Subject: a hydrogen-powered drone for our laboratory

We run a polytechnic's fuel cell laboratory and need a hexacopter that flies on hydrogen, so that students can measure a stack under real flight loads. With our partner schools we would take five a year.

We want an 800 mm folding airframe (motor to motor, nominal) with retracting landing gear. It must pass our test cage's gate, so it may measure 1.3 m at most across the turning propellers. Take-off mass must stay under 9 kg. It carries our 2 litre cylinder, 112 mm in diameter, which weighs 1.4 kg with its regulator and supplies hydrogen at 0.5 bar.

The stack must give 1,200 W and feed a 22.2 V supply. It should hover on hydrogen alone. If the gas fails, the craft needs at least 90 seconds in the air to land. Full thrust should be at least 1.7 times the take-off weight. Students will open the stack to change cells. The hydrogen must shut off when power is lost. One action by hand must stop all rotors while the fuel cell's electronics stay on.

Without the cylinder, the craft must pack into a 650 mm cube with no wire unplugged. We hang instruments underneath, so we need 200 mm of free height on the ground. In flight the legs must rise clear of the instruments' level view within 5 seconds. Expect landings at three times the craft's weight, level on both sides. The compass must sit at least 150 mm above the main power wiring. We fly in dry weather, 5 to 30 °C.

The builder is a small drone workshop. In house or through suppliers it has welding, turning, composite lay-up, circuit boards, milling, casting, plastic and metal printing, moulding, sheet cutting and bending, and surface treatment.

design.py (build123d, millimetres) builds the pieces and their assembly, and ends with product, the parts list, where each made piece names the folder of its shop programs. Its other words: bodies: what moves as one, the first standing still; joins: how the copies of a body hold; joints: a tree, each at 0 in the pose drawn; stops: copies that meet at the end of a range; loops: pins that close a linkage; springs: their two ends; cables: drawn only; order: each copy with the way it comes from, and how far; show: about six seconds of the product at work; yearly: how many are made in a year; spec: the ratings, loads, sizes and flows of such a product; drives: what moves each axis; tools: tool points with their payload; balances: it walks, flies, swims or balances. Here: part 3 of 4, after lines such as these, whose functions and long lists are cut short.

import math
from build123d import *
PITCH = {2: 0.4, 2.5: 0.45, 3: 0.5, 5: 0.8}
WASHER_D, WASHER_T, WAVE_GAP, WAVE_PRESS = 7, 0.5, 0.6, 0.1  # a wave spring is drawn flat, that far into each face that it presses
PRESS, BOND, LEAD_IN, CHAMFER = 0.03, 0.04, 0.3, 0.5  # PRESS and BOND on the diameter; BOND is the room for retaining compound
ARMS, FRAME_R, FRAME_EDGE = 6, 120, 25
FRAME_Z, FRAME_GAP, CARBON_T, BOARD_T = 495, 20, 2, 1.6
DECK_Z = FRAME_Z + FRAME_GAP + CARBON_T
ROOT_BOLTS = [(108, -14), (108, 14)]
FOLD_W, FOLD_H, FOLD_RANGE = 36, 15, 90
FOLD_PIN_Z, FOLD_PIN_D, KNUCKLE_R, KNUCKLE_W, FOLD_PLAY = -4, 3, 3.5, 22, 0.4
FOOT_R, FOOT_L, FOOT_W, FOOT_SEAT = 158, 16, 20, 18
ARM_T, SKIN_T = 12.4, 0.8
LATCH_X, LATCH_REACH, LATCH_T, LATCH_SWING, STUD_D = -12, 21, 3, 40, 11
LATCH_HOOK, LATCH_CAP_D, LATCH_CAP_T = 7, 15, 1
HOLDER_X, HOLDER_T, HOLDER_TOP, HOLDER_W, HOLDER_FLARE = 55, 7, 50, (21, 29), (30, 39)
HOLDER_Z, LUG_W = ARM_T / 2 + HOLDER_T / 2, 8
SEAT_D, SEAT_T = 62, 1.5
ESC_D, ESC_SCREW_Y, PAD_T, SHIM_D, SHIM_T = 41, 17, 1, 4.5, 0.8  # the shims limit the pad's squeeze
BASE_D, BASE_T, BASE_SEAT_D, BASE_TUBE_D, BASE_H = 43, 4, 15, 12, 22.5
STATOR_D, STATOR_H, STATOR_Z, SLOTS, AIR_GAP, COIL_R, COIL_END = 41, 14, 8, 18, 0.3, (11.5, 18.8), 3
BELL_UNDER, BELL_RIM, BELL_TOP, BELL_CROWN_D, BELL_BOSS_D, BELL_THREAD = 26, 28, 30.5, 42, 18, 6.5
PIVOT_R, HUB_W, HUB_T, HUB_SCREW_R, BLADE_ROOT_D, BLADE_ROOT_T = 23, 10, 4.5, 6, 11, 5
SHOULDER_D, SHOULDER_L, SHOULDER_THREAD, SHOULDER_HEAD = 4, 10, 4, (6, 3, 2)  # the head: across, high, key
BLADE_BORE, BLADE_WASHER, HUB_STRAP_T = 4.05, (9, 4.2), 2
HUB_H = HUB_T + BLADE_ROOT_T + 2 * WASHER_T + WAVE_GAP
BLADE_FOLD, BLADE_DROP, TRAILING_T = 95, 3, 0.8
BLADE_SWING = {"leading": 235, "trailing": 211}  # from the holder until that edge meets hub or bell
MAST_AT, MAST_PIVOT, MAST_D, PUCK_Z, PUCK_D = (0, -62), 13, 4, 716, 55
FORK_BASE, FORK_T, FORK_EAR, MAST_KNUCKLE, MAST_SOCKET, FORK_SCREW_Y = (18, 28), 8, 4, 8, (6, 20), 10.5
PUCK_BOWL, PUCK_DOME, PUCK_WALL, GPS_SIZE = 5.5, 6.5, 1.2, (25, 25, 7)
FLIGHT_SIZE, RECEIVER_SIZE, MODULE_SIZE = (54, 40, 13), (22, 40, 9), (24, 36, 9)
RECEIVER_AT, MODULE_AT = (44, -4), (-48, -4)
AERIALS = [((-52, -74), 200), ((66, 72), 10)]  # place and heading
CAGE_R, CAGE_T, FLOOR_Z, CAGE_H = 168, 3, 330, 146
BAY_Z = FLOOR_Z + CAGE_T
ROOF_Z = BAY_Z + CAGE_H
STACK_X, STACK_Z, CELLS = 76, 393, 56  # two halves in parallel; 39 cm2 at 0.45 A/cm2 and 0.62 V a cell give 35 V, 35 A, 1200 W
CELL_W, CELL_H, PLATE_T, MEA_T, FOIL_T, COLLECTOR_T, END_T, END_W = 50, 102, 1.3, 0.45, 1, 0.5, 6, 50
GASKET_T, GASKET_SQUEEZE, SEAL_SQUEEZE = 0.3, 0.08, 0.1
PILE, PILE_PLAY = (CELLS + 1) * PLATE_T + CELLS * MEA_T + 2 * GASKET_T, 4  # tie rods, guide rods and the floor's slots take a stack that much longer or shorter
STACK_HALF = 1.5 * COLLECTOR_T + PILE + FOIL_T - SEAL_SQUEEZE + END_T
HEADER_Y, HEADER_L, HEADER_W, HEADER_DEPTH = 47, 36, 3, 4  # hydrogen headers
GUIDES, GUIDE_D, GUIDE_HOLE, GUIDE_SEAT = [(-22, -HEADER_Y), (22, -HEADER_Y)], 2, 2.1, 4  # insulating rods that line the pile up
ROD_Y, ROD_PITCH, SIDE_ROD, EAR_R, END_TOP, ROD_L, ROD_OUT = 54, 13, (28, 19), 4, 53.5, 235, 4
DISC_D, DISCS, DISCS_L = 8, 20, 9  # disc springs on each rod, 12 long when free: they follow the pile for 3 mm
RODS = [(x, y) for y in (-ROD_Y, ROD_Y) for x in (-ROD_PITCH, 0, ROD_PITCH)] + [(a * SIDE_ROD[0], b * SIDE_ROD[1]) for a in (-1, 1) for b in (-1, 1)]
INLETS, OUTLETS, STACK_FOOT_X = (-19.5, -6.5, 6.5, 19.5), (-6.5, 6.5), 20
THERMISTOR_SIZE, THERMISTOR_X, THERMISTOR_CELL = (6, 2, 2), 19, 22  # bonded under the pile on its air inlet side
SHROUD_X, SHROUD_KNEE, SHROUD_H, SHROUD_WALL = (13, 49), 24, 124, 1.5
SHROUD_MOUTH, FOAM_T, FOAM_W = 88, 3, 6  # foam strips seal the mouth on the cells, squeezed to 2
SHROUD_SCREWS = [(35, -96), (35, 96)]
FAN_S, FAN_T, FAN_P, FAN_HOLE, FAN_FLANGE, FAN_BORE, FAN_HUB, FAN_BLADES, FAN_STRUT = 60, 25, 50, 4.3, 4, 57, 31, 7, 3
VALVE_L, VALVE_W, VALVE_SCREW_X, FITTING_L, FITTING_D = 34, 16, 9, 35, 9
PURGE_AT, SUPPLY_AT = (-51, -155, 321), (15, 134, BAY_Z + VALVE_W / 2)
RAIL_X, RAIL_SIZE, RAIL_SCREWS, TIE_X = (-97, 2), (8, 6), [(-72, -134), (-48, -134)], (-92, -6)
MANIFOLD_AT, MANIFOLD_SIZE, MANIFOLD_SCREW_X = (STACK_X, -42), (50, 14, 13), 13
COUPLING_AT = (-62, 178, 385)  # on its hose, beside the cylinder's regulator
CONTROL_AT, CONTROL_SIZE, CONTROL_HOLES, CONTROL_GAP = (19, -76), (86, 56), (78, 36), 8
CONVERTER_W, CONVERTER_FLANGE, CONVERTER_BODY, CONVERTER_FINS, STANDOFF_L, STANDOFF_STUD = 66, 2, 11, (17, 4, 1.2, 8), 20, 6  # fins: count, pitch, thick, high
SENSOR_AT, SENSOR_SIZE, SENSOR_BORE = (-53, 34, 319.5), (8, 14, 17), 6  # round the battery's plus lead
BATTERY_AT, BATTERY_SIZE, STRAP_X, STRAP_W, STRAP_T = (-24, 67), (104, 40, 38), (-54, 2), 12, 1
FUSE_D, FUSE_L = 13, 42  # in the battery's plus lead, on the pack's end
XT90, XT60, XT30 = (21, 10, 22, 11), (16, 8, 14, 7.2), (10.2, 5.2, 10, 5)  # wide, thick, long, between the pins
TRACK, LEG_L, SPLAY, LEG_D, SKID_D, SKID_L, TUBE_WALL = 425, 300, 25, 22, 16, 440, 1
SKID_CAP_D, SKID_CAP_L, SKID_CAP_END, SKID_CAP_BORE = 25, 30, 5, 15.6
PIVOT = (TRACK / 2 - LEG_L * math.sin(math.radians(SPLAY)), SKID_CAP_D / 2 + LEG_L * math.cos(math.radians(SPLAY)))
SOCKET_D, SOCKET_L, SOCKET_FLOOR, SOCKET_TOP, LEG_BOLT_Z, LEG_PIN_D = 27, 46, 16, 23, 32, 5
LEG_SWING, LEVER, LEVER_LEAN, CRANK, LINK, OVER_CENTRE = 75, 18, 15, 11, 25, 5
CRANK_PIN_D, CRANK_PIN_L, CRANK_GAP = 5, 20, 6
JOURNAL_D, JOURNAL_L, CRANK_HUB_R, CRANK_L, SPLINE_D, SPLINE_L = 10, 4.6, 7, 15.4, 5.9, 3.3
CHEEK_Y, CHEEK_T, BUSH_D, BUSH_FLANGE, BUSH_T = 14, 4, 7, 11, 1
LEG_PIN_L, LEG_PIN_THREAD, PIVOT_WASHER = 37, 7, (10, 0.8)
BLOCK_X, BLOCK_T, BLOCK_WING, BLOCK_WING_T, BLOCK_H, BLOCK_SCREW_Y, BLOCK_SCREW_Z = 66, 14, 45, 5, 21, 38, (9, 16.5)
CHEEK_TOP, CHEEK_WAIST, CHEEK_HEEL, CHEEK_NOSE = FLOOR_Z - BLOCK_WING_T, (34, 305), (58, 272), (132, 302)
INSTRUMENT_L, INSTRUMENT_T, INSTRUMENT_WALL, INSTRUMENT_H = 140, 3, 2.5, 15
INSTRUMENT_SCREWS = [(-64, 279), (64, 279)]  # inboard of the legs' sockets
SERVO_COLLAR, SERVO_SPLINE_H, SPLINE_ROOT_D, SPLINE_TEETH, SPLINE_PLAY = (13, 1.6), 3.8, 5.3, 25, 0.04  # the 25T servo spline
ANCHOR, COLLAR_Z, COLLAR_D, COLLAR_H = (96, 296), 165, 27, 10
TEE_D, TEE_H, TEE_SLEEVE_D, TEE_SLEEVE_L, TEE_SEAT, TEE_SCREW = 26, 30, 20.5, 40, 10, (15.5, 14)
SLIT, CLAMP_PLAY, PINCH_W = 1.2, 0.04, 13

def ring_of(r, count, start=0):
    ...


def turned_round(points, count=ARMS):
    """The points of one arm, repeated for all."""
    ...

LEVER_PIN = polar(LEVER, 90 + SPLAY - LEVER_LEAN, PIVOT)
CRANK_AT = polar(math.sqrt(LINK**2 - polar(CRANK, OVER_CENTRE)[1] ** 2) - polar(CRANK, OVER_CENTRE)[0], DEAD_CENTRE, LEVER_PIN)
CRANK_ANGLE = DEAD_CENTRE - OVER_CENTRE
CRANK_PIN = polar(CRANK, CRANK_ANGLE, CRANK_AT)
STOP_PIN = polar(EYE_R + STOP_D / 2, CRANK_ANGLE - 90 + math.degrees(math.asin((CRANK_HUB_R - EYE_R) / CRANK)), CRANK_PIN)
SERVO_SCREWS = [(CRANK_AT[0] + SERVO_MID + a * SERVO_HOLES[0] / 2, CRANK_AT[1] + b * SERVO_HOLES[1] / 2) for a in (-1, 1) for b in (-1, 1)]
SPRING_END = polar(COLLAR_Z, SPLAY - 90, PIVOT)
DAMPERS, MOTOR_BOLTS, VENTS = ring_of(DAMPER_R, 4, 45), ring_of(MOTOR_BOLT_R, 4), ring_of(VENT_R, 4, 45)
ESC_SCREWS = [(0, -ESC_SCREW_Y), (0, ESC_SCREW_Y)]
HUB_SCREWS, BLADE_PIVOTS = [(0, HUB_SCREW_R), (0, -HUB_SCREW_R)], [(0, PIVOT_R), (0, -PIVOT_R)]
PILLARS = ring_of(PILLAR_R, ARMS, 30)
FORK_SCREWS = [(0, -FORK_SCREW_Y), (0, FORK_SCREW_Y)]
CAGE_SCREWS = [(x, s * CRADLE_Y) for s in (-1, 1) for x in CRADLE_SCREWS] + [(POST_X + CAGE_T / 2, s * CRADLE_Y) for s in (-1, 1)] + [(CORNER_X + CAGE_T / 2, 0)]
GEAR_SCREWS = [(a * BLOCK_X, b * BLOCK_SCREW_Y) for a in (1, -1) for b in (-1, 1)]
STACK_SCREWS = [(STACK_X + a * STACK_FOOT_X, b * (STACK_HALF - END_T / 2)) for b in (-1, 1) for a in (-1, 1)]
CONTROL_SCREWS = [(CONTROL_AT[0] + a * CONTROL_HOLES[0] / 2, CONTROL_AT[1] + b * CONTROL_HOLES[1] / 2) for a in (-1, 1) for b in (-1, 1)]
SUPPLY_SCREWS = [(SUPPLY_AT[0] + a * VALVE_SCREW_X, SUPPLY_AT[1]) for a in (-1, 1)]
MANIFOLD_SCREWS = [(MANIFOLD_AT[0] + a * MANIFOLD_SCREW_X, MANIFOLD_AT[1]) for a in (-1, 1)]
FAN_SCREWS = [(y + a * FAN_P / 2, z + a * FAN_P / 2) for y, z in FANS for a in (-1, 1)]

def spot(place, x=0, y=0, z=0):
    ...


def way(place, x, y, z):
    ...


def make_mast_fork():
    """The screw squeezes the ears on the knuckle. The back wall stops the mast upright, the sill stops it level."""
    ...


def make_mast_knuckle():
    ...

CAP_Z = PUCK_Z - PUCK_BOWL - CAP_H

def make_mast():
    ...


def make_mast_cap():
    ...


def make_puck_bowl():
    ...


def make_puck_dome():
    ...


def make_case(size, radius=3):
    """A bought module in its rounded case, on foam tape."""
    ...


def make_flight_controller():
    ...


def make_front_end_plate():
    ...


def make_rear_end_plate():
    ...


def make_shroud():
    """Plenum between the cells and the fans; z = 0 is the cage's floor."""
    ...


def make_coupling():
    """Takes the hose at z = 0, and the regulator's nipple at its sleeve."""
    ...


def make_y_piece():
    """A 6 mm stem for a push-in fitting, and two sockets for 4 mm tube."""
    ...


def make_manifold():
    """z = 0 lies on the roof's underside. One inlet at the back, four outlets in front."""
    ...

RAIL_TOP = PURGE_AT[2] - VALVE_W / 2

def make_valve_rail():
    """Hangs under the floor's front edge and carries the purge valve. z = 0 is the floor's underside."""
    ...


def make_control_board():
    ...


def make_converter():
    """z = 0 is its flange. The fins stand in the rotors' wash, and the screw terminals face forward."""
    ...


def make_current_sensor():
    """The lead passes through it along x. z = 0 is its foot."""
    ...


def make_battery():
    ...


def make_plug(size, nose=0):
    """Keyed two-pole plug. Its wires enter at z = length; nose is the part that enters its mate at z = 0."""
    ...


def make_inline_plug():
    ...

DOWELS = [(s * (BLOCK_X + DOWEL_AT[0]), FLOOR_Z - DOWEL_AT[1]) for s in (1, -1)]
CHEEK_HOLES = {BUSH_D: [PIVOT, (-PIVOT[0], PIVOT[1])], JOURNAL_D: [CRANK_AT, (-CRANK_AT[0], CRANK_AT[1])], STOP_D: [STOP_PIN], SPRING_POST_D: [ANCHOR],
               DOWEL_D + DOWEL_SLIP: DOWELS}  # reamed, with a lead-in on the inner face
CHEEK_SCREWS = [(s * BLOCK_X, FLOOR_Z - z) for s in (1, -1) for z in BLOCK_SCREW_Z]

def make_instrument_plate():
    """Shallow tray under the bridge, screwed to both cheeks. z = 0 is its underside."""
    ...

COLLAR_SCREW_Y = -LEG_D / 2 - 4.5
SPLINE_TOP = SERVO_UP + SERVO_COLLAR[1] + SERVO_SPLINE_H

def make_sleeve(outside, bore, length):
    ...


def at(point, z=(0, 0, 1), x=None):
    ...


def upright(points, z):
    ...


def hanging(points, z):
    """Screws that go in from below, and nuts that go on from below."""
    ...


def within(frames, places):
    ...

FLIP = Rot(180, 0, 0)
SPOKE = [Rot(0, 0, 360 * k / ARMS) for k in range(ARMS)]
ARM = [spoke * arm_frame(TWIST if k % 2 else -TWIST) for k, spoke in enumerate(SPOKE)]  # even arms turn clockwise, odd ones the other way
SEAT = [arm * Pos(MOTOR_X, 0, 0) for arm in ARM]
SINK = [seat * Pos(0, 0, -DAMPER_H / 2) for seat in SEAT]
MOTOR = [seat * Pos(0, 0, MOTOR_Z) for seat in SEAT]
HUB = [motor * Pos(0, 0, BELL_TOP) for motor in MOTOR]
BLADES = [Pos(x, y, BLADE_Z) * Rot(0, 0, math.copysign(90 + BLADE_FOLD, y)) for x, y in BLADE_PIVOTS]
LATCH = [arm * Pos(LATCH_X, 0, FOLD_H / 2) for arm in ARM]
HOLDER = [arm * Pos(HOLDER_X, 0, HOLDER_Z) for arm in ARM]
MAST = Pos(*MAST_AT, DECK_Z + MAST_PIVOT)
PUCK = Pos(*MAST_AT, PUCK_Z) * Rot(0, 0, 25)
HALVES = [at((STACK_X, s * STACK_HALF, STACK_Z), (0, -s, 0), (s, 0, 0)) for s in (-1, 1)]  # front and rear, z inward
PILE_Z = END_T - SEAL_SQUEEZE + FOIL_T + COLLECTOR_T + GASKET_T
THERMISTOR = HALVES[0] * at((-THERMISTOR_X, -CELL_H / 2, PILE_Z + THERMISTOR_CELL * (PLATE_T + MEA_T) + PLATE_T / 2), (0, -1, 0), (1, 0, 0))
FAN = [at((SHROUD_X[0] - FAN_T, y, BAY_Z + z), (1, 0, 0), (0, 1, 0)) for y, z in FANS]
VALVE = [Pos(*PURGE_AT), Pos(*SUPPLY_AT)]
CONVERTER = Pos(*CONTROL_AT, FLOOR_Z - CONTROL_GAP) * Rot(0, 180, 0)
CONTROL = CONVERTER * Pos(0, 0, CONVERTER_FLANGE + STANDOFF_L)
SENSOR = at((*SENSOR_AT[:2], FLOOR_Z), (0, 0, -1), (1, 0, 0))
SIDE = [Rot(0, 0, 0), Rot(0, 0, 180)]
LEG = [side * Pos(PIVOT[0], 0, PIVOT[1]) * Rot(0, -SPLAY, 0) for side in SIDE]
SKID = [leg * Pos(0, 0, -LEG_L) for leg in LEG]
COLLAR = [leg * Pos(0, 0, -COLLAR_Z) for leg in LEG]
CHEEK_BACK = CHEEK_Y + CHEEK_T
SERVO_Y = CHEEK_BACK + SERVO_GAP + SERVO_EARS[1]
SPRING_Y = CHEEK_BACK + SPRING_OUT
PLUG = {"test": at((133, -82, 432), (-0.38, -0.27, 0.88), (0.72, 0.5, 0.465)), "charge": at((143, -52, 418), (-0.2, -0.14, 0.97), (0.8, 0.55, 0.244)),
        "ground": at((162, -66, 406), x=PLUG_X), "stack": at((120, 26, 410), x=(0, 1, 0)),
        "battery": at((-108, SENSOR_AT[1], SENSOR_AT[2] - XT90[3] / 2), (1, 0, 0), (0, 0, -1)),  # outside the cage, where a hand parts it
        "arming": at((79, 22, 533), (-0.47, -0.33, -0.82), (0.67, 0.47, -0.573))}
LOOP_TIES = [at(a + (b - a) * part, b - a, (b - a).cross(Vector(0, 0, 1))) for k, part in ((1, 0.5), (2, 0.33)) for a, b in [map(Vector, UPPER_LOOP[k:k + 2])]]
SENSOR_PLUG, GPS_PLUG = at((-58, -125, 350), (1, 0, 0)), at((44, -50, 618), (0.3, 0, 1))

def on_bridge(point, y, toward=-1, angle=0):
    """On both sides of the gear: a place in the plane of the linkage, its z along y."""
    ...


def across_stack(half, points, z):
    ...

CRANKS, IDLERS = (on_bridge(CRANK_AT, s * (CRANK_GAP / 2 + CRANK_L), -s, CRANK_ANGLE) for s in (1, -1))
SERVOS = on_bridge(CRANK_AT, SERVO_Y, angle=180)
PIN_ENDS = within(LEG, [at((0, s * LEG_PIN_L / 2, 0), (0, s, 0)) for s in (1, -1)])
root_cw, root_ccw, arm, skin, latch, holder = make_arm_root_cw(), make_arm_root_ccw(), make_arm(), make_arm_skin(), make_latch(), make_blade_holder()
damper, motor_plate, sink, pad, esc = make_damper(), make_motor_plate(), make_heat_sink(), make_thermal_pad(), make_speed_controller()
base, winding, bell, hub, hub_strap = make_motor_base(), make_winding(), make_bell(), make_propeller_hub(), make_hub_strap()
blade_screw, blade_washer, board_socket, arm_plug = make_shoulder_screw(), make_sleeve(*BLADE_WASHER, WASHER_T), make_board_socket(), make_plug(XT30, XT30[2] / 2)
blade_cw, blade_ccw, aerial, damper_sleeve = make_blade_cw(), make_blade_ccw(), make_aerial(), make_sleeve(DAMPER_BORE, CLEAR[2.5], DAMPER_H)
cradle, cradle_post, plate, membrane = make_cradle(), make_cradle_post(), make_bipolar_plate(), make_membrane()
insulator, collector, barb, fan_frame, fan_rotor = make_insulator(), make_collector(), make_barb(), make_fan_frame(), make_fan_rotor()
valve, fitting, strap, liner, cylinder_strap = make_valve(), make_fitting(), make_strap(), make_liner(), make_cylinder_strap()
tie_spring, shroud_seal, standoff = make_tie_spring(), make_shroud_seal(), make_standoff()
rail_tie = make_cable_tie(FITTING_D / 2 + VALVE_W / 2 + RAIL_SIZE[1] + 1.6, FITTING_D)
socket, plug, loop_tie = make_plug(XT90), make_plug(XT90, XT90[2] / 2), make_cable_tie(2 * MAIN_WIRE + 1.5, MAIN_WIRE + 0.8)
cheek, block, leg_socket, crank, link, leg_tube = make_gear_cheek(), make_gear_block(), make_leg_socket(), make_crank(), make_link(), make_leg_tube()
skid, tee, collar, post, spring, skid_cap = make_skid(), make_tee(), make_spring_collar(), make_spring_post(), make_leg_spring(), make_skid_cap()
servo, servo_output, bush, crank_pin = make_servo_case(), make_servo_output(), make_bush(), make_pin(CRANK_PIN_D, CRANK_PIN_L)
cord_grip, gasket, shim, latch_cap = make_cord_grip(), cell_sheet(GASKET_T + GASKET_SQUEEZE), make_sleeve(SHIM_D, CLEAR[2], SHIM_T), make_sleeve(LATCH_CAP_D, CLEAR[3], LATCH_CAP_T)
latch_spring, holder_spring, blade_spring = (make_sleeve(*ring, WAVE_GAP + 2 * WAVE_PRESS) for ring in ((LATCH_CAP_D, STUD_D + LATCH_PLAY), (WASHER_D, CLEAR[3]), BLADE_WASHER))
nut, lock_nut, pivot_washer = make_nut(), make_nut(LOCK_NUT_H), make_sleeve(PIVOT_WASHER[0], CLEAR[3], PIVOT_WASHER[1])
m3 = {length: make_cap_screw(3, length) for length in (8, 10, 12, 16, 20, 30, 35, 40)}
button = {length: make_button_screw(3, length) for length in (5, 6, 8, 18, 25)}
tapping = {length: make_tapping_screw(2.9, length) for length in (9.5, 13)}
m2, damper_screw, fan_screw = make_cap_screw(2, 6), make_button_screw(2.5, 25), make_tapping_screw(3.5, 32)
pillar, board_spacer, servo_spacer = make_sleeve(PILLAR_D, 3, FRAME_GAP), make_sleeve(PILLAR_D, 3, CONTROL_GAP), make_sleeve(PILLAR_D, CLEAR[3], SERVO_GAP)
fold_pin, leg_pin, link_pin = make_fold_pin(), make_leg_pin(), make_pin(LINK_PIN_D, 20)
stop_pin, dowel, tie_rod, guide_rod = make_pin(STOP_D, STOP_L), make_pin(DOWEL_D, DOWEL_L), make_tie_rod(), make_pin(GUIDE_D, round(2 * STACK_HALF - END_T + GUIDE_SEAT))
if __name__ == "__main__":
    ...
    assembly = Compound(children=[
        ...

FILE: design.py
        *[p * m3[30] for p in upright(turned_round(ROOT_BOLTS), DECK_Z)],  # Root bolt
        *[p * lock_nut for p in hanging(turned_round(ROOT_BOLTS), FRAME_Z - BOARD_T)],  # Root nut
        *[p * pillar for p in upright(PILLARS, FRAME_Z)],  # Pillar
        *[p * button[8] for p in hanging(PILLARS, FRAME_Z - BOARD_T) + upright(PILLARS, DECK_Z)],  # Pillar screw
        *[p * m3[40] for p in upright(ring_of(FOOT_R, ARMS), FRAME_Z + FOOT_SEAT)],  # Foot bolt
        *[p * lock_nut for p in hanging(ring_of(FOOT_R, ARMS), ROOF_Z)],  # Foot nut
        *[p * latch for p in LATCH],  # Latch
        *[p * Pos(0, 0, LATCH_T - WAVE_PRESS) * latch_spring for p in LATCH],  # Latch washer
        *[p * Pos(0, 0, LATCH_T + WAVE_GAP) * latch_cap for p in LATCH],  # Latch cap
        *[p * Pos(0, 0, LATCH_T + WAVE_GAP + LATCH_CAP_T) * tapping[9.5] for p in LATCH],  # Latch screw
        *[p * at((0, -FOLD_W / 2, FOLD_PIN_Z), (0, 1, 0)) * fold_pin for p in ARM],  # Fold pin

        *[p * arm for p in ARM],  # Arm
        *[p * skin for p in within(ARM, [Pos(0, 0, -ARM_T / 2), Pos(0, 0, ARM_T / 2 - SKIN_T)])],  # Arm skin
        *[p * holder for p in HOLDER],  # Blade holder
        *[p * at((0, LUG_W / 2 - WAVE_PRESS, 0), (0, 1, 0)) * holder_spring for p in HOLDER],  # Holder washer
        *[p * at((0, HOLDER_W[0] / 2, 0), (0, 1, 0)) * button[25] for p in HOLDER],  # Holder screw
        *[p * at((0, -HOLDER_W[0] / 2, 0), (0, -1, 0), (1, 0, 0)) * lock_nut for p in HOLDER],  # Holder nut
        *[p * damper for p in within(SEAT, upright(DAMPERS, 0) + hanging(DAMPERS, 0))],  # Damper
        *[p * damper_sleeve for p in within(SINK, upright(DAMPERS, 0))],  # Damper sleeve
        *[p * damper_screw for p in within(MOTOR, upright(DAMPERS, 0))],  # Damper screw
        *[p * sink for p in SINK],  # Heat sink
        *[p * pad for p in SINK],  # Thermal pad
        *[p * shim for p in within(SINK, upright(ESC_SCREWS, 0))],  # Controller shim
        *[p * Pos(0, 0, SHIM_T) * esc for p in SINK],  # Speed controller
        *[p * m2 for p in within(SINK, upright(ESC_SCREWS, SHIM_T + BOARD_T))],  # Controller screw
        *[p * Pos(0, 0, -SEAT_T) * motor_plate for p in MOTOR],  # Motor plate
        *[p * button[5] for p in within(MOTOR, hanging(MOTOR_BOLTS, -SEAT_T))],  # Motor screw
        *[p * base for p in MOTOR],  # Motor base
        *[p * Pos(0, 0, STATOR_Z) * winding for p in MOTOR],  # Stator winding
        *[p * bell for p in MOTOR],  # Bell
        *[p * hub for p in HUB],  # Propeller hub
        *[p * Pos(0, 0, HUB_H) * hub_strap for p in HUB],  # Hub strap
        *[p * button[18] for p in within(HUB, upright(HUB_SCREWS, HUB_H + HUB_STRAP_T))],  # Hub screw
        *[p * blade_screw for p in within(HUB, upright(BLADE_PIVOTS, HUB_H + HUB_STRAP_T))],  # Blade screw
        *[p * blade_washer for p in within(HUB, upright(BLADE_PIVOTS, HUB_T) + upright(BLADE_PIVOTS, HUB_H - WAVE_GAP - WASHER_T))],  # Blade washer
        *[p * blade_spring for p in within(HUB, upright(BLADE_PIVOTS, HUB_H - WAVE_GAP - WAVE_PRESS))],  # Blade spring
        *[p * blade_cw for p in within(MOTOR[::2], BLADES)],  # Blade CW
        *[p * blade_ccw for p in within(MOTOR[1::2], BLADES)],  # Blade CCW

        Pos(*MAST_AT, DECK_Z) * make_mast_fork(),  # Mast fork-1
        *[Pos(*MAST_AT) * p * tapping[9.5] for p in hanging(FORK_SCREWS, DECK_Z - CARBON_T)],  # Fork screw
        MAST * make_mast_knuckle(),  # Mast knuckle-1
        MAST * at((MAST_KNUCKLE / 2 + FORK_EAR, 0, 0), (1, 0, 0)) * m3[20],  # Mast screw-1
        MAST * at((-MAST_KNUCKLE / 2 - FORK_EAR, 0, 0), (-1, 0, 0)) * lock_nut,  # Mast nut-1
        MAST * Pos(0, 0, MAST_SOCKET[0]) * make_mast(),  # Mast-1
        Pos(*MAST_AT, CAP_Z) * make_mast_cap(),  # Mast cap-1
        PUCK * make_puck_bowl(),  # Puck bowl-1
        PUCK * make_puck_dome(),  # Puck dome-1
        PUCK * Pos(0, 0, PUCK_WALL + 0.3 - PUCK_BOWL) * make_case(GPS_SIZE),  # GPS module-1
        GPS_PLUG * make_inline_plug(),  # GPS plug-1
        Pos(0, 0, DECK_Z) * make_flight_controller(),  # Flight controller-1
        Pos(*RECEIVER_AT, DECK_Z) * make_case(RECEIVER_SIZE),  # Receiver-1
        Pos(*MODULE_AT, DECK_Z) * make_case(MODULE_SIZE),  # Power module-1
        *[Pos(x, y, DECK_Z) * Rot(0, 0, heading) * aerial for (x, y), heading in AERIALS],  # Aerial
        PLUG["arming"] * make_plug(XT60),  # Arming socket-1
        PLUG["arming"] * FLIP * make_plug(XT60, XT60[2] / 2),  # Arming key-1

        HALVES[0] * make_front_end_plate(),  # Front end plate-1
        HALVES[1] * make_rear_end_plate(),  # Rear end plate-1
        *[half * Pos(0, 0, END_T - SEAL_SQUEEZE) * insulator for half in HALVES],  # Insulator
        *[half * Pos(0, 0, z - GASKET_SQUEEZE / 2) * gasket for half in HALVES for z in (PILE_Z - GASKET_T, PILE_Z + PILE - 2 * GASKET_T)],  # Gasket
        *[at((STACK_X, s * (PILE + COLLECTOR_T) + COLLECTOR_T / 2, STACK_Z), (0, -1, 0), (1, 0, 0)) * collector for s in (-1, 0, 1)],  # Collector
        *[half * Pos(0, 0, PILE_Z + k * (PLATE_T + MEA_T)) * plate for half in HALVES for k in range(CELLS + 1)],  # Bipolar plate
        *[half * Pos(0, 0, PILE_Z + PLATE_T + k * (PLATE_T + MEA_T)) * membrane for half in HALVES for k in range(CELLS)],  # Membrane
        THERMISTOR * make_case(THERMISTOR_SIZE, 0.6),  # Thermistor-1
        *[p * tie_rod for p in across_stack(HALVES[0], RODS, ROD_L - ROD_OUT)],  # Tie rod
        *[p * guide_rod for p in across_stack(HALVES[0], GUIDES, END_T - GUIDE_SEAT)],  # Guide rod
        *[p * FLIP * tie_spring for p in across_stack(HALVES[1], RODS, 0)],  # Tie spring
        *[p * FLIP * nut for half, z in zip(HALVES, (0, -DISCS_L)) for p in across_stack(half, RODS, z)],  # Tie nut
        *[HALVES[0] * at((x, END_TOP, END_T / 2), (0, 1, 0), (1, 0, 0)) * barb for x in INLETS],  # Inlet barb
        *[HALVES[0] * p * barb for p in hanging([(x, -HEADER_Y) for x in OUTLETS], 0)],  # Outlet barb
        *[p * m3[8] for p in hanging(STACK_SCREWS, FLOOR_Z)],  # Stack screw
        Pos(0, 0, BAY_Z) * make_shroud(),  # Shroud-1
        *[Pos(SHROUD_X[1], 0, STACK_Z + s * (SHROUD_MOUTH + FOAM_W) / 2) * shroud_seal for s in (-1, 1)],  # Shroud seal
        *[p * tapping[9.5] for p in hanging(SHROUD_SCREWS, FLOOR_Z)],  # Shroud screw
        *[p * fan_frame for p in FAN],  # Fan frame
        *[p * fan_rotor for p in FAN],  # Fan rotor
        *[at((SHROUD_X[0] - FAN_T, y, BAY_Z + z), (-1, 0, 0)) * fan_screw for y, z in FAN_SCREWS],  # Fan screw
        Pos(*MANIFOLD_AT, ROOF_Z) * make_manifold(),  # Manifold-1
        *[p * button[8] for p in upright(MANIFOLD_SCREWS, ROOF_Z + CAGE_T)],  # Manifold screw
        *[p * valve for p in VALVE],  # Valve
        *[p * fitting for p in within(VALVE, [at((s * VALVE_L / 2, 0, 0), (s, 0, 0)) for s in (-1, 1)])],  # Fitting
        VALVE[0] * at((VALVE_L / 2 + FITTING_L, 0, 0), (1, 0, 0), (0, 1, 0)) * make_y_piece(),  # Y piece-1
        Pos(*COUPLING_AT) * make_coupling(),  # Gas coupling-1
        Pos(0, 0, FLOOR_Z) * make_valve_rail(),  # Valve rail-1
        *[p * tapping[9.5] for p in upright(RAIL_SCREWS, BAY_Z)],  # Rail screw
        *[p * m3[10] for p in hanging([(PURGE_AT[0] + s * VALVE_SCREW_X, PURGE_AT[1]) for s in (-1, 1)], RAIL_TOP - RAIL_SIZE[1])],  # Purge valve screw
        *[p * m3[8] for p in hanging(SUPPLY_SCREWS, FLOOR_Z)],  # Supply valve screw
        *[at((x, PURGE_AT[1], (PURGE_AT[2] + FITTING_D / 2 + RAIL_TOP - RAIL_SIZE[1] - 1.6) / 2), (-1, 0, 0), (0, -1, 0)) * rail_tie for x in TIE_X],  # Rail tie
        CONVERTER * make_converter(),  # Converter-1
        *[p * standoff for p in hanging(CONTROL_SCREWS, FLOOR_Z - CONTROL_GAP - CONVERTER_FLANGE)],  # Stand-off
        SENSOR * make_current_sensor(),  # Current sensor-1
        CONTROL * make_control_board(),  # Control board-1
        *[p * board_spacer for p in upright(CONTROL_SCREWS, FLOOR_Z - CONTROL_GAP)],  # Board spacer
        *[p * button[6] for p in upright(CONTROL_SCREWS, BAY_Z)],  # Spacer screw
        *[p * button[5] for p in hanging(CONTROL_SCREWS, CONTROL.position.Z - BOARD_T)],  # Board screw
        Pos(*BATTERY_AT, FLOOR_Z) * make_battery(),  # Battery-1
        at((BATTERY_AT[0] - BATTERY_SIZE[0] / 2, BATTERY_AT[1] + 1, SENSOR_AT[2]), (-1, 0, 0)) * make_sleeve(FUSE_D, SENSOR_BORE, FUSE_L),  # Battery fuse-1
        *[Pos(x, BATTERY_AT[1], FLOOR_Z) * strap for x in STRAP_X],  # Battery strap
        *[PLUG[name] * socket for name in ("stack", "battery", "test", "charge", "ground")],  # Power socket
        *[PLUG[name] * FLIP * plug for name in ("stack", "battery")],  # Power plug
        PLUG["test"] * FLIP * plug,  # Plug cap-1
        *[p * loop_tie for p in LOOP_TIES],  # Loop tie
        SENSOR_PLUG * make_case((7, 5, 8), 1),  # Sensor plug-1

        *[p * cheek for p in on_bridge((0, 0), CHEEK_BACK)],  # Gear cheek
        *[side * at((BLOCK_X, 0, FLOOR_Z), (1, 0, 0), (0, 1, 0)) * block for side in SIDE],  # Gear block
        *[side * at((x, CHEEK_BACK - CHAMFER, z), (0, -1, 0)) * dowel for side in SIDE for x, z in DOWELS],  # Block dowel
        *[side * at((x, CHEEK_BACK, z), (0, 1, 0)) * m3[10] for side in SIDE for x, z in CHEEK_SCREWS],  # Cheek screw
        *[p * button[8] for p in upright(GEAR_SCREWS, BAY_Z)],  # Gear screw
        Pos(0, 0, CHEEK_HEEL[1] - INSTRUMENT_T) * make_instrument_plate(),  # Instrument plate-1
        *[side * at((x, CHEEK_BACK + INSTRUMENT_WALL, z), (0, 1, 0)) * button[6] for side in SIDE for x, z in INSTRUMENT_SCREWS],  # Plate screw
        *[side * at((x, CHEEK_Y, z), (0, -1, 0)) * bush for side in SIDE for x, z in CHEEK_HOLES[BUSH_D]],  # Leg bush
        *[p * stop_pin for p in on_bridge(STOP_PIN, CHEEK_BACK)],  # Stop pin
        *[p * servo for p in SERVOS],  # Servo
        *[p * servo_output for p in on_bridge(CRANK_AT, SERVO_Y, angle=CRANK_ANGLE)],  # Servo output

        *[side * at((x, CHEEK_BACK, z), (0, 1, 0)) * servo_spacer for side in SIDE for x, z in SERVO_SCREWS],  # Servo spacer
        *[side * at((x, SERVO_Y, z), (0, 1, 0)) * m3[16] for side in SIDE for x, z in SERVO_SCREWS],  # Servo screw
        *[p * crank for p in CRANKS + IDLERS],  # Crank
        *[p * crank_pin for p in on_bridge(CRANK_PIN, CRANK_PIN_L / 2)],  # Crank pin
        *[p * link for p in on_bridge(LEVER_PIN, 0, angle=math.degrees(math.atan2(CRANK_PIN[1] - LEVER_PIN[1], CRANK_PIN[0] - LEVER_PIN[0])))],  # Link
        *[p * link_pin for p in on_bridge(LEVER_PIN, 10)],  # Link pin
        *[p * leg_pin for p in on_bridge(PIVOT, LEG_PIN_L / 2)],  # Leg pin
        *[p * pivot_washer for p in PIN_ENDS],  # Pivot washer
        *[p * Pos(0, 0, PIVOT_WASHER[1]) * button[6] for p in PIN_ENDS],  # Pivot screw
        *[p * leg_socket for p in LEG],  # Leg socket
        *[p * Pos(0, 0, -SOCKET_FLOOR) * leg_tube for p in LEG],  # Leg tube
        *[p * at((SOCKET_D / 2, 0, -LEG_BOLT_Z), (1, 0, 0)) * m3[35] for p in LEG],  # Leg bolt
        *[p * at((-SOCKET_D / 2, 0, -LEG_BOLT_Z), (-1, 0, 0)) * lock_nut for p in LEG],  # Leg nut
        *[p * collar for p in COLLAR],  # Spring collar
        *[p * at((PINCH_W / 2, COLLAR_SCREW_Y, 0), (1, 0, 0)) * tapping[13] for p in COLLAR],  # Collar screw
        *[p * post for point in (ANCHOR, SPRING_END) for p in on_bridge(point, CHEEK_BACK, 1)],  # Spring post
        *[side * at((SPRING_END[0], SPRING_Y, SPRING_END[1]), (ANCHOR[0] - SPRING_END[0], 0, ANCHOR[1] - SPRING_END[1]), (ANCHOR[1] - SPRING_END[1], 0, SPRING_END[0] - ANCHOR[0])) * spring for side in SIDE],  # Leg spring
        *[p * tee for p in SKID],  # Tee
        *[p * tapping[13] for p in within(SKID, [at((PINCH_W / 2, s * TEE_SCREW[0], TEE_SCREW[1]), (1, 0, 0)) for s in (-1, 1)])],  # Tee screw
        *[p * Rot(90, 0, 0) * skid for p in SKID],  # Skid
        *[p * skid_cap for p in within(SKID, [at((0, s * (SKID_L / 2 + SKID_CAP_END), 0), (0, -s, 0)) for s in (-1, 1)])],  # Skid cap
    ])


# ---- Pieces

def made(folder, material, finish):
    return {"folder": folder, "material": material, "finish": finish}


def unit(name, material, finish, grams, **more):
    return {"bought": name, "material": material, "finish": finish, "grams": grams, **more}


def thread(d, start, end, male=False):
    return {"male": male, "d": d, "pitch": PITCH[d], "from": list(start), "to": list(end)}


LAMINATE, NYLON, ALUMINIUM, STRONG_ALUMINIUM = "phenolic laminate", "PA12", "aluminium 6061-T6", "aluminium 7075-T6"
BLACK, CARBON, EPOXY, ANODISED, YELLOW = "black plastic", "#17181a plastic", "#cfcd9a plastic", "black anodised", "#f2b21c plastic"
MOTOR_UNIT = "brushless outrunner motor 4114, 400 KV, 25 V 500 W, on ball bearings, balanced"
BLADE_UNIT = "folding propeller blade 15 x 5.2 inch, {}, eye 4, moulded in carbon-filled nylon, sold in balanced pairs"
FAN_UNIT = "axial fan 60 x 60 x 25 with brushless motor, 24 V 6 W, 72 m3/h, 250 Pa, four wires with speed input and tacho"
SERVO_UNIT = "hobby servo standard 60 g, digital, 180 deg, 2 N m"
STANDARD = {  # screws in metal threads and plain nuts are set with thread-locking compound, which isn't listed as a join
    "ISO4762 M2x6": ["Controller screw"], "ISO7380 M2.5x25": ["Damper screw"], "ISO7380 M3x5": ["Board screw", "Motor screw"], "ISO7380 M3x6": ["Spacer screw", "Pivot screw", "Plate screw"],
    "ISO7380 M3x8": ["Pillar screw", "Manifold screw", "Gear screw"], "ISO4762 M3x8": ["Stack screw", "Supply valve screw"],
    "ISO4762 M3x10": ["Purge valve screw", "Cheek screw"], "ISO4762 M3x12": ["Cage screw"], "ISO4762 M3x16": ["Servo screw"], "ISO7380 M3x18": ["Hub screw"],
    "ISO4762 M3x20": ["Mast screw"], "ISO4762 M3x30": ["Root bolt"], "ISO4762 M3x35": ["Leg bolt"], "ISO4762 M3x40": ["Foot bolt"],
    "TAPPING 2.9x9.5": ["Fork screw", "Latch screw", "Shroud screw", "Rail screw"], "TAPPING 2.9x13": ["Collar screw", "Tee screw"],
    "ISO7380 M3x25": ["Holder screw"], "TAPPING 3.5x32": ["Fan screw"], "ISO4032 M3": ["Cage nut", "Tie nut"],
    "ISO10511 M3": ["Root nut", "Foot nut", "Mast nut", "Leg nut", "Holder nut"],
    "ISO2338 3x10": ["Stop pin", "Block dowel"], "ISO2338 4x20": ["Link pin"], f"ROD M3x{ROD_L}": ["Tie rod"]}
BLACKENED = ("Damper screw", "Pillar screw", "Cage screw", "Cage nut", "Hub screw", "Root bolt", "Foot bolt", "Leg bolt", "Leg nut", "Foot nut", "Root nut",
             "Latch screw", "Holder screw", "Holder nut", "Collar screw", "Tee screw", "Fan screw", "Cheek screw", "Servo screw", "Purge valve screw", "Pivot screw", "Plate screw")

PIECES = {
    "Cage floor": made("cage_floor", LAMINATE, EPOXY),
    "Cage roof": made("cage_roof", LAMINATE, EPOXY),
    "Cradle": made("cradle", LAMINATE, EPOXY),
    "Cradle post": made("cradle_post", LAMINATE, EPOXY),
    "Corner post": made("corner_post", LAMINATE, EPOXY),
    "Corner web": made("corner_web", LAMINATE, EPOXY),
    "End stop": made("end_stop", LAMINATE, EPOXY),
    "Power board": made("power_board", "FR4", BLACK),
    "Top plate": made("top_plate", LAMINATE, CARBON),
    "Arm root CW": made("arm_root_cw", NYLON, BLACK),
    "Arm root CCW": made("arm_root_ccw", NYLON, BLACK),
    "Cord grip": made("cord_grip", "rubber EPDM", "black rubber"),
    "Latch": made("latch", STRONG_ALUMINIUM, ANODISED),
    "Arm": made("arm", NYLON, BLACK),
    "Arm skin": made("arm_skin", STRONG_ALUMINIUM, ANODISED),
    "Blade holder": made("blade_holder", NYLON, BLACK),
    "Heat sink": made("heat_sink", ALUMINIUM, ANODISED),
    "Thermal pad": made("thermal_pad", "silicone", "grey rubber"),
    "Motor plate": made("motor_plate", STRONG_ALUMINIUM, ANODISED),
    "Propeller hub": made("propeller_hub", STRONG_ALUMINIUM, ANODISED),
    "Hub strap": made("hub_strap", STRONG_ALUMINIUM, ANODISED),
    "Mast fork": made("mast_fork", NYLON, BLACK),
    "Mast knuckle": made("mast_knuckle", NYLON, BLACK),
    "Mast cap": made("mast_cap", ALUMINIUM, "aluminium"),
    "Puck bowl": made("puck_bowl", NYLON, BLACK),
    "Puck dome": made("puck_dome", NYLON, "#efe6d8 plastic"),
    "Front end plate": made("front_end_plate", ALUMINIUM, "grey anodised"),
    "Rear end plate": made("rear_end_plate", ALUMINIUM, "grey anodised"),
    "Insulator": made("insulator", "silicone", "black rubber"),
    "Collector": made("collector", "copper", "copper"),
    "Shroud": made("shroud", NYLON, "white plastic"),
    "Valve rail": made("valve_rail", NYLON, BLACK),
    "Control board": made("control_board", "FR4", "green plastic"),
    "Gear cheek": made("gear_cheek", ALUMINIUM, ANODISED),
    "Gear block": made("gear_block", ALUMINIUM, ANODISED),
    "Crank": made("crank", "brass C360", "brass"),
    "Link": made("link", STRONG_ALUMINIUM, ANODISED),
    "Leg socket": made("leg_socket", ALUMINIUM, ANODISED),
    "Spring collar": made("spring_collar", NYLON, BLACK),
    "Spring post": made("spring_post", "stainless steel 303", "stainless steel"),
    "Tee": made("tee", NYLON, BLACK),
    "Instrument plate": made("instrument_plate", NYLON, BLACK),

    "Motor base": unit(MOTOR_UNIT, "aluminium", ANODISED, 28, threads=[thread(3, (x, y, 0), (x, y, BASE_T)) for x, y in MOTOR_BOLTS]),
    "Stator winding": unit(MOTOR_UNIT, "copper", "copper", 72),
    "Bell": unit(MOTOR_UNIT, "aluminium", ANODISED, 58, threads=[thread(3, (x, y, BELL_TOP), (x, y, BELL_TOP - BELL_THREAD)) for x, y in HUB_SCREWS]),
    "Speed controller": unit("brushless speed controller, round, 41 across, 26 V 40 A, 660 uF, current limit set to 23 A", "FR4", BLACK, 20),
    "Blade CW": unit(BLADE_UNIT.format("clockwise"), "carbon-filled nylon", BLACK, 10),
    "Blade CCW": unit(BLADE_UNIT.format("counter-clockwise"), "carbon-filled nylon", BLACK, 10),
    "Blade screw": unit("shoulder screw 4 x 10, M3 x 4, class 12.9", "alloy steel", "blackened steel", 1.8, threads=[thread(3, (0, 0, -SHOULDER_L), (0, 0, -SHOULDER_L - SHOULDER_THREAD), True)]),
    "Blade washer": unit("nylon washer 4.2 x 9 x 0.5", "PA6", "white plastic", 0.03),
    "Blade spring": unit("wave spring washer 4.2 x 9, free height 1.2, 25 N at 0.6", "stainless spring steel 301", "stainless steel", 0.06, flexible=True),
    "Leg tube": unit("roll-wrapped carbon fibre tube 22 x 1, cut to length, with a cross hole", "carbon-epoxy", CARBON, 28),
    "Skid": unit("roll-wrapped carbon fibre tube 16 x 1, cut to length", "carbon-epoxy", CARBON, 32),
    "Cradle liner": unit("soft edge trim for 3 mm sheet, U 5 x 5, cut to length", "PVC", "clear", 2.4),
    "Cylinder strap": unit("hook-and-loop cinch strap 16 x 400 with a rubber grip face, 400 N", "fabric", "black fabric", 5, flexible=True),
    "Damper": unit("vibration bush, top hat 9.5 x 8.5, bore 4", "rubber NBR", "black rubber", 0.4),
    "Damper sleeve": unit("aluminium round spacer M2.5 x 18, plain, outside 4", "aluminium", "aluminium", 0.3),
    "Controller shim": unit("spacer washer 2.2 x 4.5 x 0.8", "brass", "nickel", 0.1),
    "Fold pin": unit("hinge pin 3 x 36 with a flat head, knurled under it", "stainless steel", "stainless steel", 2),
    "Latch washer": unit("wave spring washer 11.3 x 15, free height 1.6, 35 N at 0.6", "stainless spring steel 301", "stainless steel", 0.1, flexible=True),
    "Holder washer": unit("wave spring washer 3.2 x 7, free height 1.2, 25 N at 0.6", "stainless spring steel 301", "stainless steel", 0.05, flexible=True),
    "Latch cap": unit("mudguard washer 3.2 x 15 x 1", "steel", "blackened steel", 1.3),
    "Mast": unit("pultruded carbon rod 4, cut to length", "carbon-epoxy", CARBON, 3.2),
    "Pillar": unit("aluminium round spacer M3 x 20, threaded, outside 6", "aluminium", "aluminium", 1.2, threads=[thread(3, (0, 0, 0), (0, 0, FRAME_GAP))]),
    "Board spacer": unit("aluminium round spacer M3 x 8, threaded, outside 6", "aluminium", "aluminium", 0.5, threads=[thread(3, (0, 0, 0), (0, 0, CONTROL_GAP))]),
    "Stand-off": unit("aluminium hexagon stand-off M3 x 20, male and female", "aluminium", "aluminium", 1.4,
                      threads=[thread(3, (0, 0, 0), (0, 0, -STANDOFF_STUD), True), thread(3, (0, 0, STANDOFF_L), (0, 0, STANDOFF_L - STANDOFF_STUD))]),
    "Servo spacer": unit("aluminium round spacer M3 x 10, plain, outside 6", "aluminium", ANODISED, 0.5),
    "Flight controller": unit("flight controller with gyroscopes, accelerometers and barometer, 5 V 2 W", "aluminium", "light grey paint", 60),
    "Receiver": unit("radio receiver and telemetry 2.4 GHz, 5 V 0.5 W", "ABS", "light grey plastic", 14),
    "Power module": unit("power module, 26 V in, 5 V 3 A and 6.8 V 6 A out", "ABS", BLACK, 28),
    "Aerial": unit("stub aerial 2.4 GHz on an adhesive foot", "ABS", BLACK, 2),
    "GPS module": unit("GPS and compass module 25 x 25, 5 V 0.3 W", "ceramic", "light grey plastic", 16),
    "GPS plug": unit("in-line plug, 4 poles, keyed", "PVC", BLACK, 2),
    "Arming socket": unit("XT60 socket, 2 poles, 60 A", "PA6", YELLOW, 3.5),
    "Arming key": unit("XT60 plug, 2 poles, 60 A, as a loop key", "PA6", YELLOW, 3.5),
    "Power socket": unit("XT90 socket, 2 poles, 90 A", "PA6", YELLOW, 8),
    "Power plug": unit("XT90 plug, 2 poles, 90 A", "PA6", YELLOW, 8),
    "Arm socket": unit("XT30PW board socket, 2 poles, 30 A", "PA6", YELLOW, 1.5),
    "Arm plug": unit("XT30 plug, 2 poles, 30 A", "PA6", YELLOW, 1),
    "Converter": unit("step-down converter, 30 to 60 V in, 24.6 V 50 A out, 97 % efficient, with screw terminals, 1 kilohm drain resistor across its input, current set, enable, input monitor, reverse blocking and 60 A fuse", "aluminium", ANODISED, 160),
    "Current sensor": unit("Hall current sensor, bore 6, 150 A both ways, 13.3 mV/A, 5 V 0.05 W", "ABS", BLACK, 4),
    "Plug cap": unit("XT90 blanking plug in shrink sleeve", "PA6", BLACK, 5),
    "Sensor plug": unit("JST XH plug, 2 poles", "PA6", "white plastic", 0.3),
    "Bipolar plate": unit("open-cathode bipolar plate 50 x 102 x 1.3, moulded graphite composite, sold with the membranes", "graphite composite", "#1d1e20 plastic", 6.1),
    "Membrane": unit("membrane electrode assembly 50 x 102 with diffusion layers, in a stiff frame with its seals", "ionomer and carbon paper", BLACK, 1.5),
    "Gasket": unit("conductive gasket of flexible graphite foil 50 x 102 x 0.38, sold with the membranes", "graphite foil", BLACK, 1.5),
    "Tie spring": unit("20 disc springs 8 x 3.2 x 0.4 in series, free length 12, 190 N at 9", "stainless spring steel 301", "stainless steel", 2.7),
    "Shroud seal": unit("self-adhesive foam tape 6 x 3, cut to length", "foam", "black foam", 0.5),
    **dict.fromkeys(["Inlet barb", "Outlet barb"], unit("barb fitting M3 with its sealing washer, for tube 4 x 2.5", "brass", "nickel", 0.7, threads=[thread(3, (0, 0, 0), (0, 0, -3), True)])),
    "Thermistor": unit("NTC thermistor sensor 10 k, potted, with two leads", "epoxy", BLACK, 0.1),
    "Guide rod": unit("pultruded glass-fibre rod 2, cut to length", "glass-epoxy", "white plastic", 1.2),
    "Fan frame": unit(FAN_UNIT, "PBT-GF30", BLACK, 42),
    "Fan rotor": unit(FAN_UNIT, "PBT-GF30", BLACK, 28),
    "Manifold": unit("push-in manifold, one 6 mm inlet, four 4 mm outlets", "acetal", BLACK, 14, threads=[thread(3, (s * MANIFOLD_SCREW_X, 0, 0), (s * MANIFOLD_SCREW_X, 0, -5.5)) for s in (-1, 1)]),
    "Valve": unit("solenoid valve 2/2 for hydrogen, closed at rest, M5, 24 V 2 W", "stainless steel", BLACK, 32,
                  threads=[t for s in (-1, 1) for t in (thread(5, (s * VALVE_L / 2, 0, 0), (s * (VALVE_L / 2 - 5), 0, 0)), thread(3, (s * VALVE_SCREW_X, 0, -VALVE_W / 2), (s * VALVE_SCREW_X, 0, -2)))]),
    "Fitting": unit("long push-in fitting M5 with its sealing washer, 6 mm tube", "acetal", "#1f9a66 plastic", 4, threads=[thread(5, (0, 0, 0), (0, 0, -4), True)]),
    "Gas coupling": unit("self-sealing quick coupling for hydrogen, 6 mm tube", "acetal", BLACK, 4),
    "Y piece": unit("push-in Y, 6 mm stem, two 4 mm tubes", "acetal", BLACK, 2.5),
    "Rail tie": unit("cable tie 2.5 x 100, nylon, 80 N", "PA6", "white plastic", 0.3, flexible=True),
    "Loop tie": unit("cable tie 2.5 x 60, nylon, 80 N", "PA6", "white plastic", 0.2, flexible=True),
    "Battery": unit("lithium polymer pack 6S 22.2 V 2.2 Ah 45 C with protection and thermistor", "lithium polymer", BLACK, 330),
    "Battery fuse": unit("in-line strip fuse 100 A, slow, 58 V, in a shrink sleeve", "ceramic", "black rubber", 15),
    "Battery strap": unit("hook-and-loop strap 12 x 250", "fabric", "black fabric", 3, flexible=True),
    "Servo": unit(SERVO_UNIT, "PA6-GF30", BLACK, 58.8),
    "Servo output": unit(SERVO_UNIT, "brass", "brass", 1.2, threads=[thread(3, (0, 0, SPLINE_TOP), (0, 0, SPLINE_TOP - SERVO_SPLINE_H - 1))]),
    "Crank pin": unit("hardened dowel pin ISO 8734 5 x 20", "bearing steel 100Cr6", "steel", 3),
    "Leg pin": unit("ground pivot pin 5 x 37, knurled in the middle, tapped M3 at both ends", "stainless steel", "stainless steel", 5,
                    threads=[thread(3, (0, 0, 0), (0, 0, LEG_PIN_THREAD)), thread(3, (0, 0, LEG_PIN_L), (0, 0, LEG_PIN_L - LEG_PIN_THREAD))]),
    "Pivot washer": unit("washer 3.2 x 10 x 0.8", "stainless steel", "stainless steel", 0.4),
    "Leg bush": unit("flanged plain bush 5 x 7 x 5, flange 11, plastic", "filled PA6", "light grey plastic", 0.2),
    "Leg spring": unit("extension spring 0.8 x 6, long eye, free length 134, 0.3 N/mm, 6 N initial tension", "stainless spring steel 301", "stainless steel", 6.5),
    "Skid cap": unit("ribbed end cap for 16 mm tube", "rubber NBR", "black rubber", 9),
    **{name: {"bought": size, **({"finish": "blackened steel"} if name in BLACKENED else {})} for size, names in STANDARD.items() for name in names},
}


# ---- What moves, what holds, and the order of assembly

def one(name, k=0):
    return f"{name}-{k + 1}"


def some(name, count, k=0):
    """The copies of one arm or leg, if each has that many."""
    return [one(name, k * count + i) for i in range(count)]


def each(k, *names):
    return [one(name, k) for name in names]


def put(copies, coming_from=None, travel=30, **more):
    step = {"put": [copies] if isinstance(copies, str) else copies, **more}
    return {**step, "from": list(coming_from), "travel": travel} if coming_from else step


def group(name, steps, coming_from=None, travel=30):
    """Built aside, then put in as one."""
    return [{"group": name, "steps": steps}, put(f"@{name}", coming_from, travel)]


def hinge(name, on, place, axis, **more):
    return {"name": name, "type": "hinge", "on": on, "moves": name, "at": spot(place), "axis": way(place, *axis), **more}


ABOVE, BELOW, FRONT, REAR, LEFT, RIGHT = (0, 0, 1), (0, 0, -1), (0, -1, 0), (0, 1, 0), (-1, 0, 0), (1, 0, 0)
bodies, joins, joints, drives, stops, loops, springs = {"frame": ["Cage floor-1"]}, [], [], [], [], [], []
ROOTS = [one(f"Arm root {'CCW' if k % 2 else 'CW'}", k // 2) for k in range(ARMS)]
arm_steps, blades_out = [], {}

for k in range(ARMS):
    n = k + 1
    out, side, up = (way(ARM[k], *axis) for axis in (RIGHT, REAR, ABOVE))
    inward, other_side, down = ([-v for v in axis] for axis in (out, side, up))
    blades, washers = some(f"Blade {'CCW' if k % 2 else 'CW'}", 2, k // 2), some("Blade washer", 4, k)
    beam_k, base_k, bell_k, skins = *each(k, "Arm", "Motor base", "Bell"), some("Arm skin", 2, k)
    bodies[f"arm {n}"] = [beam_k, base_k, *each(k, "Stator winding", "Motor plate", "Heat sink", "Thermal pad", "Speed controller", "Holder washer"), *skins,
                          *some("Damper", 8, k), *some("Damper sleeve", 4, k), *some("Damper screw", 4, k), *some("Motor screw", 4, k), *some("Controller screw", 2, k), *some("Controller shim", 2, k)]
    bodies[f"rotor {n}"] = [bell_k, *each(k, "Propeller hub", "Hub strap"), *washers, *some("Blade spring", 2, k), *some("Hub screw", 2, k), *some("Blade screw", 2, k)]
    bodies[f"holder {n}"], bodies[f"latch {n}"] = each(k, "Blade holder", "Holder screw", "Holder nut"), each(k, "Latch")
    joins += [[beam_k, s, "glue"] for s in skins] + [[copy, ROOTS[k], "press"] for copy in each(k, "Fold pin", "Cord grip")]
    joins += [[one("Arm socket", k), "Power board-1", "solder"], [*each(k, "Arm socket", "Arm plug"), "press"]]
    spread = {f"blade {n}{letter}": BLADE_FOLD for letter in "ab"}
    blades_out |= spread
    joints += [hinge(f"latch {n}", "frame", LATCH[k], ABOVE, range=[0, LATCH_SWING], holds_by=each(k, "Latch washer", "Latch")),
               hinge(f"arm {n}", "frame", ARM[k] * Pos(0, 0, FOLD_PIN_Z), REAR, range=[0, FOLD_RANGE], after={f"latch {n}": LATCH_SWING}, holds_by=each(k, "Latch", "Arm")),
               hinge(f"holder {n}", f"arm {n}", HOLDER[k], REAR, range=[0, 90], after=spread, holds_by=each(k, "Holder washer", "Blade holder")),
               hinge(f"rotor {n}", f"arm {n}", MOTOR[k], ABOVE if k % 2 else BELOW, after={**spread, f"holder {n}": 90})]
    for i, name in enumerate(spread):
        bodies[name] = [blades[i]]
        joints.append(hinge(name, f"rotor {n}", MOTOR[k] * BLADES[i], ABOVE if i else BELOW, range=[0, BLADE_SWING["leading" if i == k % 2 else "trailing"]], holds_by=[washers[2 + i], blades[i]]))
    stops += [{"joint": f"arm {n}", "at": angle, "between": [beam_k, ROOTS[k]]} for angle in (0, FOLD_RANGE)] + [{"joint": f"latch {n}", "at": 0, "between": each(k, "Latch", "Arm")}]
    drives.append({"joint": f"rotor {n}", "by": [base_k, bell_k], "rated": 0.35, "peak": 0.55, "speed": 53000})  # 0.024 N m per ampere, 23 A at most
    motor = [put([base_k, one("Stator winding", k), bell_k]), put(one("Motor plate", k), down), put(some("Motor screw", 4, k), down)]
    controller = [put(one("Heat sink", k)), put(one("Thermal pad", k), up), put(some("Controller shim", 2, k), up), put(one("Speed controller", k), up),
                  put(some("Controller screw", 2, k), up)]
    radial = way(SPOKE[k], *RIGHT)
    wing = [put(ROOTS[k]), *group(f"arm {n}", [
        put(beam_k), put(skins[0], down), put(skins[1], up), put(some("Damper", 4, 2 * k), up), put(some("Damper", 4, 2 * k + 1), down), put(some("Damper sleeve", 4, k), up),
        *group(f"controller {n}", controller, down), *group(f"motor {n}", motor, up),
        put(some("Damper screw", 4, k), up, 50), put(one("Blade holder", k), up), put(one("Holder washer", k), out, 15), put(one("Holder screw", k), side),
        put(one("Holder nut", k), other_side),
        put(one("Propeller hub", k), up), put(washers[:2], up), put(blades[0], side, 40), put(blades[1], other_side, 40), put(washers[2:], up), put(some("Blade spring", 2, k), up),
        put(one("Hub strap", k), up), put(some("Hub screw", 2, k) + some("Blade screw", 2, k), up)], out),
        put(one("Fold pin", k), side, 40), *[put(copy, up) for copy in each(k, "Latch", "Latch washer", "Latch cap", "Latch screw")], put(one("Cord grip", k), way(SPOKE[k], *LEFT))]
    # Arm and root are wired on the bench, and their leads plugged in through the top plate's window
    arm_steps += [put(one("Arm plug", k), radial, 60), *group(f"wing {n}", wing, radial, 40), put(some("Root bolt", 2, k), ABOVE, 40), put(some("Root nut", 2, k), BELOW)]

cheek_steps, leg_steps, servo_steps = [], [], []
for k, side in enumerate(SIDE):
    name = ("right", "left")[k]
    rear, front = way(side, *REAR), way(side, *FRONT)
    outboard, foot = way(LEG[k], *RIGHT), way(LEG[k], *BELOW)
    cheek_k, socket_k, tube_k, tee_k, skid_k, collar_k, crank_k = each(k, "Gear cheek", "Leg socket", "Leg tube", "Tee", "Skid", "Spring collar", "Crank")
    anchor, hook, caps = one("Spring post", k), one("Spring post", k + 2), some("Skid cap", 2, k)
    idler, crank_pin = one("Crank", k + 2), one("Crank pin", k)
    bodies[f"{name} leg"] = [socket_k, tube_k, tee_k, skid_k, collar_k, hook, *caps, *each(k, "Leg pin", "Link pin", "Leg bolt", "Leg nut", "Collar screw"), *some("Tee screw", 2, k),
                             *some("Pivot washer", 2, k), *some("Pivot screw", 2, k)]
    bodies[f"{name} crank"], bodies[f"{name} link"] = [crank_k, idler, crank_pin, one("Servo output", k)], each(k, "Link")
    # Dowels are m6 in holes reamed H7, and are set with retaining compound as well
    joins += [[cheek_k, copy, "press"] for copy in [one("Stop pin", k), *some("Leg bush", 2, k)]] + [[socket_k, copy, "press"] for copy in each(k, "Leg pin", "Link pin")]
    joins += [[tee_k, tube_k, "clamp"], [tee_k, skid_k, "clamp"], [collar_k, tube_k, "clamp"], [hook, collar_k, "glue"], [anchor, cheek_k, "glue"]]
    joins += [[cap, skid_k, "press"] for cap in caps] + [[crank_pin, half, "glue"] for half in (crank_k, idler)] + [[one("Gear block", k), one("Block dowel", i), "press"] for i in (k, 3 - k)]
    joints += [hinge(f"{name} crank", "frame", CRANKS[k], ABOVE, range=[0, 180]), hinge(f"{name} link", f"{name} crank", CRANKS[k] * Pos(CRANK, 0, CRANK_L + CRANK_GAP / 2), ABOVE),
               hinge(f"{name} leg", "frame", LEG[k], FRONT)]
    loops.append({"between": [f"{name} link", f"{name} leg"], "at": spot(side, LEVER_PIN[0], 0, LEVER_PIN[1]), "axis": rear})
    stops.append({"joint": f"{name} crank", "at": 0, "between": each(k, "Crank", "Stop pin")})
    springs.append({"copy": one("Leg spring", k), "from": [f"{name} leg", spot(side, SPRING_END[0], SPRING_Y, SPRING_END[1])], "to": ["frame", spot(side, ANCHOR[0], SPRING_Y, ANCHOR[1])]})
    drives.append({"joint": f"{name} crank", "by": each(k, "Servo", "Servo output"), "rated": 0.65, "peak": 2, "speed": 60})
    cheek_steps.append(group(f"{name} cheek", [put(cheek_k), put([one("Stop pin", k), *some("Leg bush", 2, k)], front), put(anchor, rear)], FRONT))
    leg_steps += group(f"{name} leg", [
        put(socket_k), put(one("Leg pin", k), rear, 40), put(one("Link", k), way(LEG[k], *ABOVE)), put(one("Link pin", k), rear),
        *group(f"{name} crank", [put(crank_k), put(crank_pin, front)], rear), put(idler, front), put(tube_k, foot, 40),
        put(one("Leg bolt", k), outboard, 40), put(one("Leg nut", k), [-v for v in outboard]), put(collar_k, foot, 140), put(one("Collar screw", k), outboard), put(hook, rear),
        put(tee_k, foot), put(skid_k, rear, SKID_L), put(some("Tee screw", 2, k), outboard), put(caps[0], front), put(caps[1], rear)], FRONT, 300)
    servo_steps += [*[put(one(piece, 2 * k + i), end) for i, end in enumerate((rear, front)) for piece in ("Pivot washer", "Pivot screw")],
                    put(some("Servo spacer", 4, k), rear), put(each(k, "Servo", "Servo output"), rear), put(some("Servo screw", 4, k), rear, 50), put(one("Leg spring", k), rear)]

for k, fan in enumerate(FAN):
    bodies[f"fan {k + 1}"] = [one("Fan rotor", k)]
    joints.append(hinge(f"fan {k + 1}", "frame", fan, ABOVE))
    drives.append({"joint": f"fan {k + 1}", "by": each(k, "Fan frame", "Fan rotor"), "rated": 0.004, "peak": 0.008, "speed": 60000})

bodies["mast"] = each(0, "Mast knuckle", "Mast", "Mast cap", "Puck bowl", "Puck dome", "GPS module", "GPS plug")  # the plug only hangs on the puck's cable
joints.append(hinge("mast", "frame", MAST, RIGHT, range=[0, 90], holds_by=each(0, "Mast fork", "Mast knuckle")))
joins += [[*each(0, a, b), "glue"] for a, b in (("Mast knuckle", "Mast"), ("Mast", "Mast cap"), ("Mast cap", "Puck bowl"), ("Puck bowl", "Puck dome"), ("Puck bowl", "GPS module"))]
AVIONICS = [*each(0, "Flight controller", "Receiver", "Power module"), *some("Aerial", 2)]
joins += [["Top plate-1", copy, "glue"] for copy in AVIONICS]  # double-sided foam tape
joins += [[one("Bipolar plate", THERMISTOR_CELL), "Thermistor-1", "glue"], ["Cage floor-1", "Current sensor-1", "glue"], ["Battery-1", "Battery fuse-1", "glue"]]
joins += [[a, b, "glue"] for a, b in zip([*some("Cradle", 2), "End stop-1"], some("Cradle liner", 3))] + [["Shroud-1", seal, "glue"] for seal in some("Shroud seal", 2)]
joins += [["Front end plate-1", guide, "glue"] for guide in some("Guide rod", 2)] + [[strap, deck, "tie"] for strap in some("Cylinder strap", 2) for deck in each(0, "Cage floor", "Cage roof")]
MATED = [each(0, "Power socket", "Power plug"), each(1, "Power socket", "Power plug"), ["Power socket-3", "Plug cap-1"], each(0, "Arming socket", "Arming key")]
joins += [[*pair, "press"] for pair in MATED + [["Fitting-2", "Y piece-1"]]]  # sprung contacts and a collet, which a hand parts
joins += [[tie, "Valve rail-1", "tie"] for tie in some("Rail tie", 2)] + [[strap, "Battery-1", "tie"] for strap in some("Battery strap", 2)]  # ratchet and hook-and-loop

front_half, rear_half = ([copy for i in range(CELLS + 1) for copy in (one("Bipolar plate", k * (CELLS + 1) + i), one("Membrane", k * CELLS + i))][:-1] for k in (0, 1))
PILED = ["Insulator-1", "Collector-1", "Gasket-1", *front_half, "Gasket-2", "Collector-2", "Gasket-4", *reversed(rear_half), "Gasket-3", "Collector-3", "Insulator-2", "Rear end plate-1"]
stack_steps = [put("Front end plate-1"), put(some("Guide rod", 2), REAR), *[put(copy, REAR, 2 * STACK_HALF) for copy in PILED],
               put("Thermistor-1", BELOW), put(some("Tie rod", len(RODS)), REAR, ROD_L + 10), put(some("Tie nut", len(RODS)), FRONT), put(some("Tie spring", len(RODS)), REAR),
               put(some("Tie nut", len(RODS), 1), REAR), put(some("Inlet barb", 4), ABOVE), put(some("Outlet barb", 2), FRONT)]
shroud_steps = [put("Shroud-1"), put(some("Shroud seal", 2), RIGHT), *[put(each(k, "Fan frame", "Fan rotor"), LEFT) for k in range(len(FAN))], put(some("Fan screw", len(FAN_SCREWS)), LEFT, 40)]
block_steps = [step for k in (0, 1) for step in group(f"block {k + 1}", [put(one("Gear block", k)), put(one("Block dowel", k), REAR), put(one("Block dowel", 3 - k), FRONT)], FRONT, 60)]
mast_steps = [put("Mast knuckle-1"), *[put(copy, ABOVE) for copy in each(0, "Mast", "Mast cap", "Puck bowl", "GPS module", "Puck dome")]]
T_SLOTS = len(CAGE_SCREWS)

order = [
    *cheek_steps[0], *block_steps, put(some("Cheek screw", 4), REAR), *leg_steps, *cheek_steps[1], put(some("Cheek screw", 4, 1), FRONT), *servo_steps,
    put("Instrument plate-1", BELOW), put(some("Plate screw", 2), REAR), put(some("Plate screw", 2, 1), FRONT),
    put("Cage floor-1", ABOVE), put(some("Gear screw", 4), ABOVE), put(some("Board spacer", 4), BELOW), put(some("Spacer screw", 4), ABOVE),
    *group("stack", stack_steps, ABOVE), put(some("Stack screw", 4), BELOW), *group("shroud", shroud_steps, LEFT), put(some("Shroud screw", 2), BELOW),
